**Gift box for one bottle of wine**

**Who it is for**
- Wine merchants who sell single bottles as presents. They want a wooden box with a hinged lid that the recipient keeps and uses again.
- Yearly volume: 50,000.

**What goes in**
- One Bordeaux bottle, lying down: up to 77 mm across, 315 mm long and 1.4 kg full.
- At least 3 mm to spare in each direction, past anything inside.

**Size and mass**
- Closed, fittings included: at most 380 x 130 x 110 mm, to suit our shipping cartons.
- Empty: at most 500 g.

**Use**
- The lid stays open by itself, leaving both hands for the bottle.
- Open on a shelf, the box needs at most 65 mm free behind its body, everything included.
- The open lid takes a careless push of 15 N at its edge.
- One thumb works the fastening, with no tool and at most 10 N.
- Fastened, the lid stays shut any way up, lifts by no more than 0.5 mm and takes a pull of 40 N. People will pick the box up by its lid.

**Looks and safety**
- Natural pale wood, with tidy corners from every side. Metalwork has an old-brass look.
- Nothing sharp comes through the wood, inside or out.

**Environment**
- Heated shops and dry cellars, 35 to 70% relative humidity. Joints must not open as the wood moves.

**Cost**
- Works cost of at most 7 US dollars, assembled and packed.

**Open**
- Processes and suppliers.

---

**What the brief comes down to**

The bottle sets the inside, and the carton and the 500 g limit set the boards around it. Three loads matter:

- a full bottle on the bottom: 1.4 kg, or 14 N
- a push on the open lid: 15 N asked, 20 N designed for
- a pull on the fastened lid: 40 N asked, 50 N designed for

**A light shell that hides its end grain**

1. **Cavity 326 x 88 x 89 mm.** That leaves 11 mm beside the largest bottle and 12 mm above it, room for soft packing.

2. **Pine boards, 7 mm thick.** Ordinary 18 mm board makes the box 88 + 36 + 12 = 136 mm deep with fittings, over the 130 allowed. Boards of 10 mm fit, but the box then weighs about 555 g. At 7 mm the sum is 533 cm³ of pine x 0.485 = 259 g, 205 cm³ of plywood x 0.7 = 144 g and about 25 g of fittings: some 430 g.

3. **Mitred corners.** Butt joints and finger joints both show end grain. A 45 degree mitre hides it and needs only a saw. It is weak when glued alone, so the next choice has to tie it.

4. **Plywood top and bottom, 3 mm, glued flat on the frames.** Each panel ties all four mitres and keeps them square. A solid pine panel would move by about 102 x 0.25% x 6 = 1.5 mm across its grain over the humidity range and work against the end boards. Board grain runs round the box, so the walls swell in height together. The bottle's 14 N spreads over a 5,990 mm² glue seam. Even if only 100 mm of the panel's length carries it, bending is 14 x 88 / 4 x 6 / (100 x 3²) = 2 MPa. One shape serves top and bottom, which helps the cost.

5. **Two frames, not one shell sawn apart.** Sawing the lid off a closed box matches the grain across the joint, but adds a cut through a glued assembly. I use strips of two widths, 72 mm for the walls and 17 mm for the lid rails, on the same saw stops, and give up the matching grain. The joint is 75 mm up, so a 77 mm bottle lying on the bottom stands 5 mm above the rim. The 17 mm rail has room for a 10 mm hinge leaf and an 8 mm latch plate.

**A lid that stands open near a wall**

6. **Two bought surface hinges, 30 mm long.** They need no recess. Their pins lie 1.5 mm behind the back face. The rims stay 0.3 mm apart at the back, so the lid meets the body at the front first and the hinges do not bind.

7. **It opens to 100 degrees.** The lid's weight then lies about 23 mm behind the pins and holds it open. With the latch hook turned up past the lid, the worst case, the box reaches 55 mm behind its body. At 110 degrees that would be 73 mm, over the 65 allowed.

8. **A ribbon stay at each end.** Stops built into the hinges would pry on their screws: 20 x 105 / 6.5 / 4 = 81 N on each. Metal stays cost more and sit beside glass. Woven polyester ribbon, 9.5 x 0.6 mm, spans 126 mm between tacks and acts 44 mm from the pins. The push gives 20 x 105 / 44 = 48 N, or 24 N a stay. Both ends are folded under, so each tack holds two plies: 24 / (1.2 x 1.2) = 17 MPa at the hole.

**A latch that pulls the lid down**

9. **A swing hook with a wedge.** A plain hook and eye needs play to go in, and then rattles. A sprung toggle pulls tight but has more pieces. Here the hook turns on a rivet in the lid, and its prong enters a window in a post on the body. The prong's inner edge is an arc set 1.1 mm off the rivet's centre, a wedge of 5.5 degrees. It locks itself at any friction above about 0.1.

10. **How hard it pulls.** The last 8 degrees draw 0.14 mm. Rivet play takes 0.05; the rest strains the screws in the pine, at an estimated 500 N/mm, for 45 N. The thumb, 24 mm out, then needs about 7 N. The hook's throat meets the post and ends the swing, which limits the force.

11. **Strength at 50 N.** The hook's arm is weakest beside its bay, about 3.5 x 1.8 mm and 7 mm off the line of pull: 50 x 7 / (1.8 x 3.5² / 6) + 50 / 6.3 = roughly 100 MPa, against some 280 for die-cast zinc.

12. **Zinc castings for hook, pivot plate and keeper.** The post, the raised seat and the wedge come straight from the die, and 50,000 boxes a year share the tooling. The keeper's window is cored through its back, so its die needs no slide.

**Points that stay in the wood**

13. **Fastener lengths follow the 7 mm boards.** Latch screws (2 x 8 mm) stop 1.5 mm short of the far face, hinge screws (2.2 x 6.5 mm) 1.3 mm and tacks 1.0 mm.

**Making**

- Walls and rails: planed pine strip, mitred at both ends; blind pilots, 1.3 x 5 mm, where screws go.
- Panels: plywood, sawn with the blades tilted 20 degrees; a pale face on the bottom, a pine face on the lid.
- Hook, pivot plate, keeper: zinc die castings with 2 degrees of draft on their flanks, brass plated and darkened.
- Bought: hinges, screws, semi-tubular rivet, ribbon hot-cut to 166 mm, domed tacks.

**Assembly**

1. Glue both frames, stacked, in one squaring jig, with the rims between them dry.
2. Glue on the panels. Sand body and lid flush as a pair, and keep them together.
3. Rivet the hook to its plate with light friction, so that it stays where it is left.
4. Screw the keeper to the body, and the pivot plate and hinges to the lid.
5. Line up the lid and screw the hinges to the body.
6. Hold the lid at 100 degrees in a jig and tack both ribbons on taut, so that they share the load.
7. Try the latch, feel for points, and pack.

**Check against the brief**

- Bottle, 3 mm to spare: met. The tightest place is lengthwise between the tack heads, 319.6 mm, which leaves 4.6. The slack ribbons hang in this gap too, and give way to the bottle.
- Closed size: met, 340 x 114 x 95 mm with fittings, of 380 x 130 x 110.
- Mass: met, about 430 g of 500.
- Stays open, 65 mm behind: met, 100 degrees and 55 mm.
- 15 N push: the ribbon's hold round the tack, at 17 MPa, and the tacks' hold in the pine are to be tested.
- 40 N pull: the hook has margin for a short pull. The wedge's standing 45 N keeps some 90 MPa on it, at which zinc creeps; that and the screws' hold are to be tested.
- Lift of 0.5 mm: no free lift as drawn, but the worst case comes close. Plates set 0.3 mm too close leave about 0.2 mm; drying adds up to 12.5 x 0.25% x 6 = 0.19 and a 40 N pull 40 / 500 = 0.08, about 0.47 in all. Measure it under load.
- Thumb force of 10 N: not safe yet. I estimate 7 N; plates set further apart need more, 10 N at only 0.04 mm, and damp pine can add 0.19. The latch needs more spring and a longer draw, then a test.
- Shut any way up: the wedge should hold; to be tested. With plates 0.09 mm or more too close the wedge stays slack, and only the rivet's friction holds the hook. Drying alone can do this, so the hook must also get a detent.
- No points through: met, 1.0 mm at the least.
- Looks: the mitres hide the end grain. The plywood's bevelled edges show, and the grain does not run on from body to lid; the buyer has yet to judge both. The tacks are plain brass-plated steel and must be darkened like the other metalwork.
- Humidity: plywood panels and grain running round the box serve it; to be tested.
- Cost: not costed; pieces, assembly and packing are to be added up against the 7 dollars. Sawn strip, one panel shape, ribbon stays, bought hinges and a keeper die without slides serve it.

design.py (build123d, millimetres) builds the pieces and their assembly, and ends with product, the parts list, where each made piece names the folder of its shop programs. Its other words: bodies: what moves as one, the first standing still; joins: how the copies of a body hold; joints: a tree, each at 0 in the pose drawn; after: joints that move first; holds_by: the pair that keeps a setting, or hand, or load; stops: copies that meet at the end of a range; order: each copy with the way it comes from, and how far; show: about six seconds of the product at work; set: formed after fitting; slings: cloth or cord fast to two bodies; carries: the load of its use; yearly: how many are made in a year; spec: the ratings, loads, sizes and flows of such a product.

FILE: design.py
"""Pine wine box with a hinged lid, a swing-hook latch and two ribbon stays."""
from math import atan, degrees, radians, sqrt, tan

from build123d import *


# Shell
LENGTH, WIDTH, HEIGHT = 340, 102, 95
RIM = 75  # height of the joint between body and lid
WALL = 7
PANEL, PANEL_BEVEL = 3, 20  # plywood, glued flat on its frame, which it ties at the mitres; the slope of its edges
WALL_H, RAIL_H = RIM - PANEL, HEIGHT - RIM - PANEL
LID_OPEN = 100

# Screws: countersunk for the latch, pan heads for the thin hinge leaves
SCREW_D, SCREW_HEAD = 2, 4
SCREW_L, SCREW_POINT, SCREW_HOLE = 8, 2.4, 2.3
PAN_D, PAN_L, PAN_POINT, PAN_HEAD, PAN_HEAD_H = 2.2, 6.5, 1.8, 4.2, 1.8
PILOT_D, PILOT_DEPTH = 1.3, 5

# Hinges
HINGE_X, HINGE_L = 120, 30
KNUCKLES, KNUCKLE_D, KNUCKLE_PLAY = 4, 3, 0.2
HINGE_GAP = 0.3  # between the rims at the back, so that the lid shuts at the front
LID_SHUT = LID_OPEN + degrees(atan(HINGE_GAP / (WIDTH + KNUCKLE_D / 2)))
LEAF_W, LEAF_T, PIN_D = 10, 0.8, 1.4
LEAF_PITCH, LEAF_ROW, LEAF_HOLE = 20, 6.5, 2.5  # screw holes: apart, from the pin, across

# Latch plates; heights count from the wood
KEEPER_DROP, PIVOT_RISE = 5, 7.5  # middle of each plate from the rim
PLATE_L, PLATE_W, PLATE_T, PLATE_ROUND = 26, 8, 2.6, 0.6
PLATE_PITCH, PLATE_SINK = 19, 4.2
SINK_FOOT = PLATE_T - (PLATE_SINK - SCREW_HOLE) / 2
DRAFT, CORE_DRAFT = 2, 3
SLOPE = tan(radians(DRAFT))
ROOT_R = 0.4  # in inside corners
HUMP_H, HUMP_R, HUMP_FOOT_R = 3.8, 4.5, 6.5
SWELL_H, SWELL_R = 3, 3.7  # the keeper rises toward its post
POST_D, POST_H, POST_ROUND = 6, 7.5, 0.8
WINDOW_L, WINDOW_W, WINDOW_H = 7.4, 3.2, 6.4  # cored through the keeper's back
RIB_R, RIB_PROUD, RIBS = 0.5, 0.25, 6  # round each end of the keeper

# Rivet, set to a light friction that keeps the open hook where it is left
RIVET_D, RIVET_HEAD, RIVET_HEAD_H = 2.5, 4.5, 0.8
RIVET_HOLE, RIVET_BORE, ROLL_D, ROLL_H = 2.6, 1.75, 3.8, 0.6
RIVET_GRIP = 3.35  # the middle of the 3.2 to 3.5 that this rivet grips
POCKET_D = 5.8  # room for the rolled end and the nose of its punch

# Hook, about its rivet, as it hangs when its wedge begins to bear
REACH = KEEPER_DROP + PIVOT_RISE
HOOK_T, HOOK_ROUND, EYE_R, BAY_AT = 1.8, 0.5, 3.6, (6.5, -7)
PRONG_ROOT, PRONG_TIP = -60, -125  # angles about the cam's centre
PRONG_OUT, TIP_R = 13.9, 0.7
CAM_OFF = 1.1  # the prong's inner edge is off centre: a self-locking wedge of 5.5 degrees that draws the lid down
THROAT_R, THROAT_AT = 1.7, -75  # meets the post when shut
THUMB_AT, THUMB_D, THUMB_LOW = (0.5, -24), 6.5, 1.4
ARM_BACK, ARM_FRONT = [(7, 0.5), (10.5, -9), (8, -18), (5, -22)], [(4, -18.5)]
CRANK_FROM, CRANK_TO, CRANK_RISE, CRANK_R = -15, -22, 3, 6  # the arm climbs toward the thumb tip
ARCH_Y, ARCH_H = -20, 2.1  # hollow under the arm's neck
HOOK_OPEN, HOOK_SWING = 117, 282
HOOK_DRAW = 8  # further to its stop: the wedge draws 0.14 tight, which the rivet's play and the screws in the pine take up
HOOK_SHUT = -HOOK_OPEN - HOOK_DRAW

# The wedge bears on the upper edge of the window's mouth
BITE_Y = WINDOW_W / 2 - HUMP_H * SLOPE
BITE = Vector(sqrt((POST_D / 2 - (HUMP_H - SWELL_H) * SLOPE) ** 2 - BITE_Y ** 2), BITE_Y - REACH)
CAM_AT = BITE.normalized().rotate(Axis.Z, -90) * CAM_OFF
CAM_R = (BITE - CAM_AT).length

# Stays and tacks
STAY_W, STAY_TAIL = 9.5, 7.5  # 3/8 inch ribbon
STAY_T = 0.6
FOLD_T = 2 * STAY_T  # each end is folded under
TUCK_D = 9  # the fold under the lid's tack, with its corners tucked in
GATHER = [(3, 5.5, 0), (10, 8, 1), (16, 9, 0.6), (24, STAY_W, 0)]  # from the lid's tack, width, depth of the crease
BODY_TACK_Y, LID_TACK_Y, TACK_OFF_RIM = -20, -28, 6.5
TACK_HEAD, TACK_HEAD_H = 8.5, 2.2
TACK_L, TACK_D, TACK_POINT, TACK_SKIN = 7, 1.2, 2, 0.3
TACK_PINCH = 0.2  # the head's rim is driven so far into the fold

# Places
PIN_AT = Vector(0, WIDTH / 2 + KNUCKLE_D / 2, RIM)
SWUNG = Pos(PIN_AT) * Rot(-LID_OPEN, 0, 0) * Pos(-PIN_AT)
LID = SWUNG * Pos(0, 0, HINGE_GAP)
KEEPER = Pos(0, -WIDTH / 2, RIM - KEEPER_DROP) * Rot(90, 0, 0)
PIVOT = LID * Pos(0, -WIDTH / 2, RIM + PIVOT_RISE) * Rot(90, 0, 0)
BODY_LEAVES = [Pos(x, WIDTH / 2, RIM) * Rot(-90, 0, 0) for x in (-HINGE_X, HINGE_X)]
LID_LEAVES = [SWUNG * leaf * Rot(0, 0, 180) for leaf in BODY_LEAVES]
BODY_TACK = Vector(0, BODY_TACK_Y, RIM - TACK_OFF_RIM)
LID_TACK = (LID * Pos(0, LID_TACK_Y, RIM + TACK_OFF_RIM)).position
STAY_SPAN = (BODY_TACK - LID_TACK).length
STAY_CUT = round(STAY_SPAN + 3 * STAY_TAIL + 2 * TUCK_D)
STAY_HOLES = [(STAY_SPAN, 0), (0, 0)]
STAYS = [Plane(LID_TACK + (side * (LENGTH / 2 - WALL), 0, 0), BODY_TACK - LID_TACK, (-side, 0, 0)).location for side in (-1, 1)]
PLATE_HOLES = [(side * PLATE_PITCH / 2, 0) for side in (-1, 1)]
LEAF_HOLES = [(side * LEAF_PITCH / 2, LEAF_ROW) for side in (-1, 1)]
HINGE_SCREW_X = [at + x for at in (-HINGE_X, HINGE_X) for x, _ in LEAF_HOLES]

# Boards: length, height, and pilot holes as (x, z) on the outer face
FRONT_WALL = LENGTH, WALL_H, [(x, WALL_H - KEEPER_DROP) for x, _ in PLATE_HOLES]
BACK_WALL = LENGTH, WALL_H, [(x, WALL_H - LEAF_ROW) for x in HINGE_SCREW_X]
END_WALL = WIDTH, WALL_H, []
FRONT_RAIL = LENGTH, RAIL_H, [(x, PIVOT_RISE) for x, _ in PLATE_HOLES]
BACK_RAIL = LENGTH, RAIL_H, [(x, LEAF_ROW - HINGE_GAP) for x in HINGE_SCREW_X]
END_RAIL = WIDTH, RAIL_H, []

ON_FLOOR = (Align.CENTER, Align.CENTER, Align.MIN)


def mitred_board(length, height, pilots):
    """Grain along x, outer face on y = 0."""
    with BuildPart() as board:
        with BuildSketch():
            Trapezoid(length, WALL, 45, align=(Align.CENTER, Align.MIN))
        extrude(amount=height)
        for at in pilots:
            with Locations(Plane.XZ.location * Pos(*at)):
                Hole(PILOT_D / 2, PILOT_DEPTH)
    return board.part


def make_front_wall():
    return mitred_board(*FRONT_WALL)


def make_back_wall():
    return mitred_board(*BACK_WALL)


def make_end_wall():
    return mitred_board(*END_WALL)


def make_front_rail():
    return mitred_board(*FRONT_RAIL)


def make_back_rail():
    return mitred_board(*BACK_RAIL)


def make_end_rail():
    return mitred_board(*END_RAIL)


def make_panel():
    """Bottom and lid panel, glued face on z = 0."""
    with BuildPart() as panel:
        with BuildSketch():
            Rectangle(LENGTH, WIDTH)
        extrude(amount=PANEL, taper=PANEL_BEVEL)
    return panel.part


def hole_pin(diameter, height):
    """The die's pin for a cored hole, narrowest at its top."""
    with BuildPart() as pin:
        Cone(diameter / 2 + height * SLOPE, diameter / 2, height, align=ON_FLOOR)
    return pin.part


def latch_plate(top, top_r):
    """A round-ended plate with two screw holes, which rises to a round seat in its middle."""
    with BuildPart() as plate:
        with BuildSketch(Plane.XZ) as section:
            Polygon((0, 0), (PLATE_L, 0), (PLATE_L, PLATE_T), (HUMP_FOOT_R, PLATE_T), (top_r, top), (0, top), align=None)
            fillet(section.vertices().filter_by_position(Axis.X, top_r, HUMP_FOOT_R), 2 * PLATE_ROUND)
        revolve(axis=Axis.Z)
        with BuildSketch():
            SlotOverall(PLATE_L, PLATE_W)
        extrude(amount=top + 1, taper=DRAFT, mode=Mode.INTERSECT)
        brim = plate.edges().filter_by_position(Axis.Z, PLATE_T / 2 + PLATE_ROUND, top).sort_by(Axis.X)[-1]
        fillet(brim, PLATE_ROUND)  # runs all round
        with Locations(*[(x, y, PLATE_T) for x, y in PLATE_HOLES]):
            CounterSinkHole(SCREW_HOLE / 2, PLATE_SINK / 2, PLATE_T, 90)
        with Locations(*PLATE_HOLES):
            add(hole_pin(SCREW_HOLE, SINK_FOOT), mode=Mode.SUBTRACT)
    return plate.part


def make_pivot_plate():
    with BuildPart() as plate:
        add(latch_plate(HUMP_H, HUMP_R))
        with BuildSketch():
            Circle(POCKET_D / 2)
        extrude(amount=HUMP_H + HOOK_T - RIVET_GRIP, taper=CORE_DRAFT, mode=Mode.SUBTRACT)
        fillet(plate.edges(Select.LAST).group_by(Axis.Z)[-1], ROOT_R)
        add(hole_pin(RIVET_HOLE, HUMP_H), mode=Mode.SUBTRACT)
    return plate.part


def window_core():
    """What passes through the keeper's back and opens its post to both sides."""
    with BuildPart() as core:
        with BuildSketch():
            RectangleRounded(WINDOW_L, WINDOW_W, 2 * ROOT_R)
        extrude(amount=WINDOW_H, taper=DRAFT)
        fillet(core.edges().group_by(Axis.Z)[-1], ROOT_R)
    return core.part


def make_keeper():
    end_r = PLATE_W / 2
    with BuildPart() as keeper:
        add(latch_plate(SWELL_H, SWELL_R))
        with BuildSketch(Plane.XY.offset(SWELL_H)):
            Circle(POST_D / 2)
        extrude(amount=POST_H - SWELL_H, taper=DRAFT)
        foot, *_, crown = keeper.edges(Select.LAST).sort_by(Axis.Z)
        fillet(crown, POST_ROUND)
        fillet(foot, ROOT_R)
        with PolarLocations(PLATE_L / 2 - end_r, 2):
            with PolarLocations(end_r + RIB_PROUD - RIB_R, RIBS, -90, 180, endpoint=True):
                Cone(RIB_R, RIB_R - RIB_PROUD, PLATE_T - PLATE_ROUND, align=ON_FLOOR)
        add(window_core(), mode=Mode.SUBTRACT)
    return keeper.part


def polar(radius, angle):
    return Vector(radius, 0).rotate(Axis.Z, angle)


def under_line(z):
    """The hook's underside seen from the side, as (y, z), raised by z."""
    return FilletPolyline((3 * REACH, z), (CRANK_FROM, z), (ARCH_Y, z + ARCH_H), (CRANK_TO, z + THUMB_LOW), (-3 * REACH, z + THUMB_LOW), radius=HOOK_T)


def make_hook():
    with BuildPart() as hook:
        with BuildSketch():
            with BuildLine():
                eye = CenterArc((0, 0), EYE_R, 80, 205)
                cam = CenterArc(CAM_AT, CAM_R, PRONG_ROOT, PRONG_TIP - PRONG_ROOT)
                Spline(eye @ 1, BAY_AT, cam @ 0, tangents=(eye % 1, cam % 0))
                tip = JernArc(cam @ 1, cam % 1, TIP_R, 180)
                under = TangentArc(tip @ 1, polar(PRONG_OUT, THROAT_AT), tangent=tip % 1)
                throat = JernArc(under @ 1, under % 1, THROAT_R, -115)
                thumb = CenterArc(THUMB_AT, THUMB_D / 2, 100, 240)
                Spline(throat @ 1, *ARM_FRONT, thumb @ 0, tangents=(throat % 1, thumb % 0))
                Spline(eye @ 0, *ARM_BACK, thumb @ 1, tangents=(-(eye % 0), -(thumb % 1)))
            make_face()
        extrude(amount=2 * CRANK_RISE, taper=DRAFT)
        with BuildSketch(Plane.YZ):
            with BuildLine():
                top = FilletPolyline((3 * REACH, HOOK_T), (CRANK_FROM, HOOK_T), (CRANK_TO, HOOK_T + CRANK_RISE), (-3 * REACH, HOOK_T + CRANK_RISE), radius=CRANK_R)
                low = under_line(0)
                Line(low @ 0, top @ 0)
                Line(low @ 1, top @ 1)
            make_face()
        extrude(amount=2 * REACH, both=True, mode=Mode.INTERSECT)
        brims = [edge for edge in hook.edges() - hook.edges().filter_by(Axis.X) if abs((edge % 0.5).Z) < 0.9]
        fillet(brims, HOOK_ROUND)
        add(hole_pin(RIVET_HOLE, HOOK_T), mode=Mode.SUBTRACT)
    return hook.part


def ribbon_section(x, width, crease):
    """The ribbon across x, gathered to this width: it keeps its area, and its edges rise from a crease."""
    ply = STAY_W * STAY_T / width
    top = [(x, y, FOLD_T + rise) for y, rise in ((-width / 2, crease), (0, 0), (width / 2, crease))]
    return Face(Wire.make_polygon(top + [(x, y, z - ply) for x, y, z in top[::-1]]))


def make_stay():
    """The ribbon as tacked, along x from the lid's tack. Both ends are folded under, so each head clamps two plies all round."""
    with BuildPart() as stay:
        loft([ribbon_section(*row) for row in GATHER])
        extrude(ribbon_section(*GATHER[-1]), STAY_SPAN - GATHER[-1][0], dir=(1, 0, 0))
        Cylinder(TUCK_D / 2, FOLD_T, align=ON_FLOOR)
        with BuildSketch(Plane.XZ):
            with Locations((STAY_SPAN, STAY_T)):
                SlotOverall(2 * STAY_TAIL, FOLD_T)
        extrude(amount=STAY_W / 2, both=True)
        with Locations(*STAY_HOLES):  # pierced by the tacks
            Hole(TACK_D / 2)
    return stay.part


def make_lid_leaf():
    """Leaf of the bought hinge: back on z = 0, pin along x."""
    pitch, r = HINGE_L / KNUCKLES, KNUCKLE_D / 2
    with BuildPart() as leaf:
        with Locations((0, r + KNUCKLE_PLAY)):
            Box(HINGE_L, LEAF_W - r - KNUCKLE_PLAY, LEAF_T, align=(Align.CENTER, Align.MIN, Align.MIN))
        fillet(leaf.edges().filter_by(Axis.Z).group_by(Axis.Y)[-1], 1)
        for k in range(0, KNUCKLES, 2):
            with BuildSketch(Plane.YZ.offset(k * pitch - HINGE_L / 2 + KNUCKLE_PLAY / 2)):
                Rectangle(KNUCKLE_D, LEAF_T, align=Align.MIN)
                with Locations((0, r)):
                    Circle(r)
                    Circle(PIN_D / 2 + 0.03, mode=Mode.SUBTRACT)
            extrude(amount=pitch - KNUCKLE_PLAY)
        with Locations(*LEAF_HOLES):
            Hole(LEAF_HOLE / 2)
    return leaf.part


def make_body_leaf():
    """The same leaf, with the pin tight in its first knuckle."""
    with BuildPart() as leaf:
        add(make_lid_leaf())
        with Locations((0, 0, KNUCKLE_D / 2)):
            Cylinder(PIN_D / 2, HINGE_L, rotation=(0, 90, 0))
            with Locations((HINGE_L / KNUCKLES / 2 - HINGE_L / 2, 0)):
                Cylinder(PIN_D / 2 + 0.1, HINGE_L / KNUCKLES / 2, rotation=(0, 90, 0))
    return leaf.part


def cross_recess(top):
    with BuildPart() as recess:
        for plane in (Plane.XZ, Plane.YZ):
            with BuildSketch(plane):
                Polygon((-1.2, top), (-0.3, top - 1.2), (0.3, top - 1.2), (1.2, top), align=None)
            extrude(amount=0.25, both=True)
    return recess.part


def make_latch_screw():
    r, head = SCREW_D / 2, SCREW_HEAD / 2
    with BuildPart() as screw:
        with BuildSketch(Plane.XZ):
            Polygon((0, 0), (0, -SCREW_L), (0.1, -SCREW_L), (r, SCREW_POINT - SCREW_L), (r, r - head), (head, 0), align=None)
        revolve(axis=Axis.Z)
        add(cross_recess(0), mode=Mode.SUBTRACT)
    return screw.part


def make_hinge_screw():
    r, head = PAN_D / 2, PAN_HEAD / 2
    with BuildPart() as screw:
        with BuildSketch(Plane.XZ):
            Polygon((0, PAN_HEAD_H), (0, -PAN_L), (0.2, -PAN_L), (r, PAN_POINT - PAN_L), (r, 0), (head, 0), (head, PAN_HEAD_H), align=None)
        revolve(axis=Axis.Z)
        fillet(screw.edges().group_by(Axis.Z)[-1], 0.8)
        add(cross_recess(PAN_HEAD_H), mode=Mode.SUBTRACT)
    return screw.part


def make_rivet():
    """As set: head on z = 0, the hollow end rolled over."""
    r, bore, end = RIVET_D / 2, RIVET_BORE / 2, -RIVET_GRIP - ROLL_H
    with BuildPart() as rivet:
        with BuildSketch(Plane.XZ):
            with BuildLine():
                dome = TangentArc((0, RIVET_HEAD_H), (RIVET_HEAD / 2, 2 * RIVET_HEAD_H / 3), tangent=(1, 0))
                shank = Polyline(dome @ 1, (RIVET_HEAD / 2, 0), (r, 0), (r, -RIVET_GRIP), (ROLL_D / 2, -RIVET_GRIP))
                roll = ThreePointArc(shank @ 1, ((ROLL_D / 2 + bore) / 2, end), (bore, -RIVET_GRIP))
                Polyline(roll @ 1, (0, bore - RIVET_GRIP), dome @ 0)
            make_face()
        revolve(axis=Axis.Z)
    return rivet.part


def make_tack():
    """The rim of its hollow dome on z = 0."""
    r, under = TACK_D / 2, TACK_HEAD_H - TACK_SKIN
    with BuildPart() as tack:
        with BuildSketch(Plane.XZ):
            with BuildLine():
                dome = TangentArc((0, TACK_HEAD_H), (TACK_HEAD / 2, 0), tangent=(1, 0))
                inside = TangentArc((r, under), (TACK_HEAD / 2 - TACK_SKIN, 0), tangent=(1, -0.1))
                Line(dome @ 1, inside @ 1)
                Polyline(inside @ 0, (r, TACK_POINT - TACK_L), (0.1, -TACK_L), (0, -TACK_L), dome @ 0)
            make_face()
        revolve(axis=Axis.Z)
    return tack.part


if __name__ == "__main__":
    front, back = Pos(0, -WIDTH / 2), Pos(0, WIDTH / 2) * Rot(0, 0, 180)
    ends = [Pos(side * LENGTH / 2, 0) * Rot(0, 0, side * 90) for side in (-1, 1)]
    walls, rails = Pos(0, 0, PANEL), LID * Pos(0, 0, RIM)
    leaf_seats = [Pos(x, y, LEAF_T) for x, y in LEAF_HOLES]
    plate_seats = [Pos(x, y, PLATE_T + (SCREW_HEAD - PLATE_SINK) / 2) for x, y in PLATE_HOLES]
    panel, end_wall, end_rail, stay, tack = make_panel(), make_end_wall(), make_end_rail(), make_stay(), make_tack()
    body_leaf, lid_leaf = make_body_leaf(), make_lid_leaf()
    hinge_screw, latch_screw = make_hinge_screw(), make_latch_screw()
    assembly = Compound(children=[
        walls * Rot(180, 0, 0) * panel,  # Bottom-1
        walls * front * make_front_wall(),  # Front wall-1
        walls * back * make_back_wall(),  # Back wall-1
        *[walls * end * end_wall for end in ends],  # End wall
        rails * Pos(0, 0, RAIL_H) * panel,  # Lid panel-1
        rails * front * make_front_rail(),  # Front rail-1
        rails * back * make_back_rail(),  # Back rail-1
        *[rails * end * end_rail for end in ends],  # End rail
        *[leaf * body_leaf for leaf in BODY_LEAVES],  # Hinge body leaf
        *[leaf * lid_leaf for leaf in LID_LEAVES],  # Hinge lid leaf
        *[leaf * seat * hinge_screw for leaf in BODY_LEAVES + LID_LEAVES for seat in leaf_seats],  # Hinge screw
        KEEPER * make_keeper(),  # Keeper-1
        PIVOT * make_pivot_plate(),  # Pivot plate-1
        PIVOT * Pos(0, 0, HUMP_H) * Rot(0, 0, HOOK_OPEN) * make_hook(),  # Hook-1
        PIVOT * Pos(0, 0, HUMP_H + HOOK_T) * make_rivet(),  # Rivet-1
        *[plate * seat * latch_screw for plate in (KEEPER, PIVOT) for seat in plate_seats],  # Latch screw
        *[place * stay for place in STAYS],  # Stay
        *[place * Pos(x, y, FOLD_T - TACK_PINCH) * tack for x, y in STAY_HOLES for place in STAYS],  # Tack
    ])


def copies(name, *numbers):
    return [f"{name}-{n}" for n in numbers]


def lid_way(*way):
    """A direction on the shut lid, as it points when the lid is open."""
    return list(Vector(way).rotate(Axis.X, -LID_OPEN))


ANTIQUE = "#5c563f brass"  # brass plate, darkened in a bath and brushed
HINGE = f"box hinge {HINGE_L} x {2 * LEAF_W} x {LEAF_T}, steel, 4 knuckles, antique brass plated"
product = {
    "name": "Pine wine box with hinged lid",
    "yearly": 50000,
    "pieces": {
        "Bottom": {"folder": "panel", "material": "plywood", "finish": "maple"},
        "Lid panel": {"folder": "panel", "material": "plywood", "finish": "pine"},
        "Front wall": {"folder": "front_wall", "material": "pine", "finish": "pine"},
        "Back wall": {"folder": "back_wall", "material": "pine", "finish": "pine"},
        "End wall": {"folder": "end_wall", "material": "pine", "finish": "pine"},
        "Front rail": {"folder": "front_rail", "material": "pine", "finish": "pine"},
        "Back rail": {"folder": "back_rail", "material": "pine", "finish": "pine"},
        "End rail": {"folder": "end_rail", "material": "pine", "finish": "pine"},
        "Keeper": {"folder": "keeper", "material": "zinc", "finish": ANTIQUE},
        "Pivot plate": {"folder": "pivot_plate", "material": "zinc", "finish": ANTIQUE},
        "Hook": {"folder": "hook", "material": "zinc", "finish": ANTIQUE},
        "Stay": {"bought": f"woven polyester ribbon {STAY_W} x {STAY_T}, hot-cut to {STAY_CUT}", "material": "fabric", "finish": "#6b3a2c fabric", "grams": 0.6},
        "Hinge body leaf": {"bought": HINGE, "material": "steel", "finish": ANTIQUE, "grams": 2.5},
        "Hinge lid leaf": {"bought": HINGE, "material": "steel", "finish": ANTIQUE, "grams": 2.1},
        "Hinge screw": {"bought": f"TAPPING {PAN_D}x{PAN_L}", "material": "steel", "finish": ANTIQUE},
        "Latch screw": {"bought": f"WOOD {SCREW_D}x{SCREW_L}", "material": "steel", "finish": ANTIQUE},
        "Rivet": {"bought": "semi-tubular rivet 2.5 x 5, oval head, steel, grips 3.5", "material": "steel", "finish": ANTIQUE, "grams": 0.2, "set": True},
        "Tack": {"bought": f"upholstery nail {TACK_HEAD} x {TACK_L}, domed, brass plated", "material": "brass-plated steel", "finish": "#94803f brass", "grams": 0.25},  # driven into the pine without a pilot
    },
    "bodies": {
        "body": ["Bottom-1"],
        "lid": ["Lid panel-1", "Front rail-1", "Back rail-1", *copies("End rail", 1, 2), *copies("Hinge lid leaf", 1, 2), *copies("Hinge screw", 5, 6, 7, 8),
                "Pivot plate-1", "Rivet-1", *copies("Latch screw", 3, 4), *copies("Tack", 3, 4)],
        "hook": ["Hook-1"],
    },
    "joins": [
        *[[f"{side} {board}-1", end, "glue"] for board in ("wall", "rail") for side in ("Front", "Back") for end in copies(f"End {board}", 1, 2)],
        *[[panel, board, "glue"] for panel, kind in (("Bottom-1", "wall"), ("Lid panel-1", "rail")) for board in (f"Front {kind}-1", f"Back {kind}-1", *copies(f"End {kind}", 1, 2))],
        ["Rivet-1", "Pivot plate-1", "stake"],
    ],

    "joints": [
        {"name": "lid", "type": "hinge", "on": "body", "moves": "lid", "at": list(PIN_AT), "axis": [1, 0, 0], "range": [0, LID_SHUT], "holds_by": "hand"},  # open, it leans on the taut stays
        {"name": "hook", "type": "hinge", "on": "lid", "moves": "hook", "at": list(PIVOT.position), "axis": lid_way(0, -1, 0),
         "range": [HOOK_SHUT, HOOK_SWING - HOOK_OPEN], "after": {"lid": LID_SHUT}, "holds_by": ["Rivet-1", "Hook-1"]},  # with the lid up it turns all round
    ],
    "stops": [
        {"joint": "lid", "at": LID_SHUT, "between": ["Front rail-1", "Front wall-1"]},
        {"joint": "hook", "at": HOOK_SHUT, "between": ["Hook-1", "Keeper-1"]},
        {"joint": "hook", "at": HOOK_SWING - HOOK_OPEN, "between": ["Hook-1", "Keeper-1"]},
    ],
    "slings": [[stay, "body", "lid"] for stay in copies("Stay", 1, 2)],
    "order": [  # both frames are glued stacked in one squaring jig, and sanded flush as a pair with their panels on
        {"put": ["Front wall-1"]},
        {"put": copies("End wall", 1, 2), "from": [0, 1, 0], "travel": 20},
        {"put": ["Back wall-1"], "from": [0, 1, 0], "travel": 20},
        {"put": ["Bottom-1"], "from": [0, 0, -1], "travel": 20},
        {"put": ["Keeper-1"], "from": [0, -1, 0], "travel": 15},
        {"put": copies("Latch screw", 1, 2), "from": [0, -1, 0], "travel": 15},
        {"group": "latch", "steps": [
            {"put": ["Pivot plate-1"]},
            {"put": ["Hook-1"], "from": lid_way(0, -1, 0), "travel": 10},
            {"put": ["Rivet-1"], "from": lid_way(0, -1, 0), "travel": 10}]},
        {"group": "lid", "steps": [
            {"put": ["Front rail-1"]},
            {"put": copies("End rail", 1, 2), "from": lid_way(0, 1, 0), "travel": 20},
            {"put": ["Back rail-1"], "from": lid_way(0, 1, 0), "travel": 20},
            {"put": ["Lid panel-1"], "from": lid_way(0, 0, 1), "travel": 20},
            {"put": ["@latch"], "from": lid_way(0, -1, 0), "travel": 15},
            {"put": copies("Latch screw", 3, 4), "from": lid_way(0, -1, 0), "travel": 15},
            *[{"put": [f"Hinge body leaf-{n}", f"Hinge lid leaf-{n}"], "from": lid_way(0, 1, 0), "travel": 15} for n in (1, 2)],
            {"put": copies("Hinge screw", 5, 6, 7, 8), "from": lid_way(0, 1, 0), "travel": 8}]},
        {"put": ["@lid"], "from": [0, 1, 0], "travel": 30},
        {"put": copies("Hinge screw", 1, 2, 3, 4), "from": [0, 1, 0], "travel": 30},
        *[step for n, way in ((1, 1), (2, -1)) for step in (  # tacked taut while a jig holds the lid open
            {"put": [f"Stay-{n}"], "from": [way, 0, 0], "travel": 15},
            {"put": copies("Tack", n, n + 2), "from": [way, 0, 0], "travel": 15})],
    ],
    "show": [
        {"move": {"lid": LID_SHUT}, "seconds": 1.8},
        {"move": {"hook": HOOK_SHUT}, "seconds": 1.2},
        {"move": {"hook": 0}, "seconds": 1.2},
        {"move": {"lid": 0}, "seconds": 1.8},
    ],
    "carries": [{"on": ["Bottom-1"], "newtons": 14}],  # a full bottle
    "spec": {"size": [LENGTH, None, None], "grams": 430, "loads": [
        {"joint": "lid", "newtons": 20},  # a push against the stays
        {"joint": "hook", "newtons": 30},  # a thumb against the stop
        {"on": "Keeper-1", "newtons": 50, "way": [0, 0, 1]}]},  # a pull on the latched lid
}
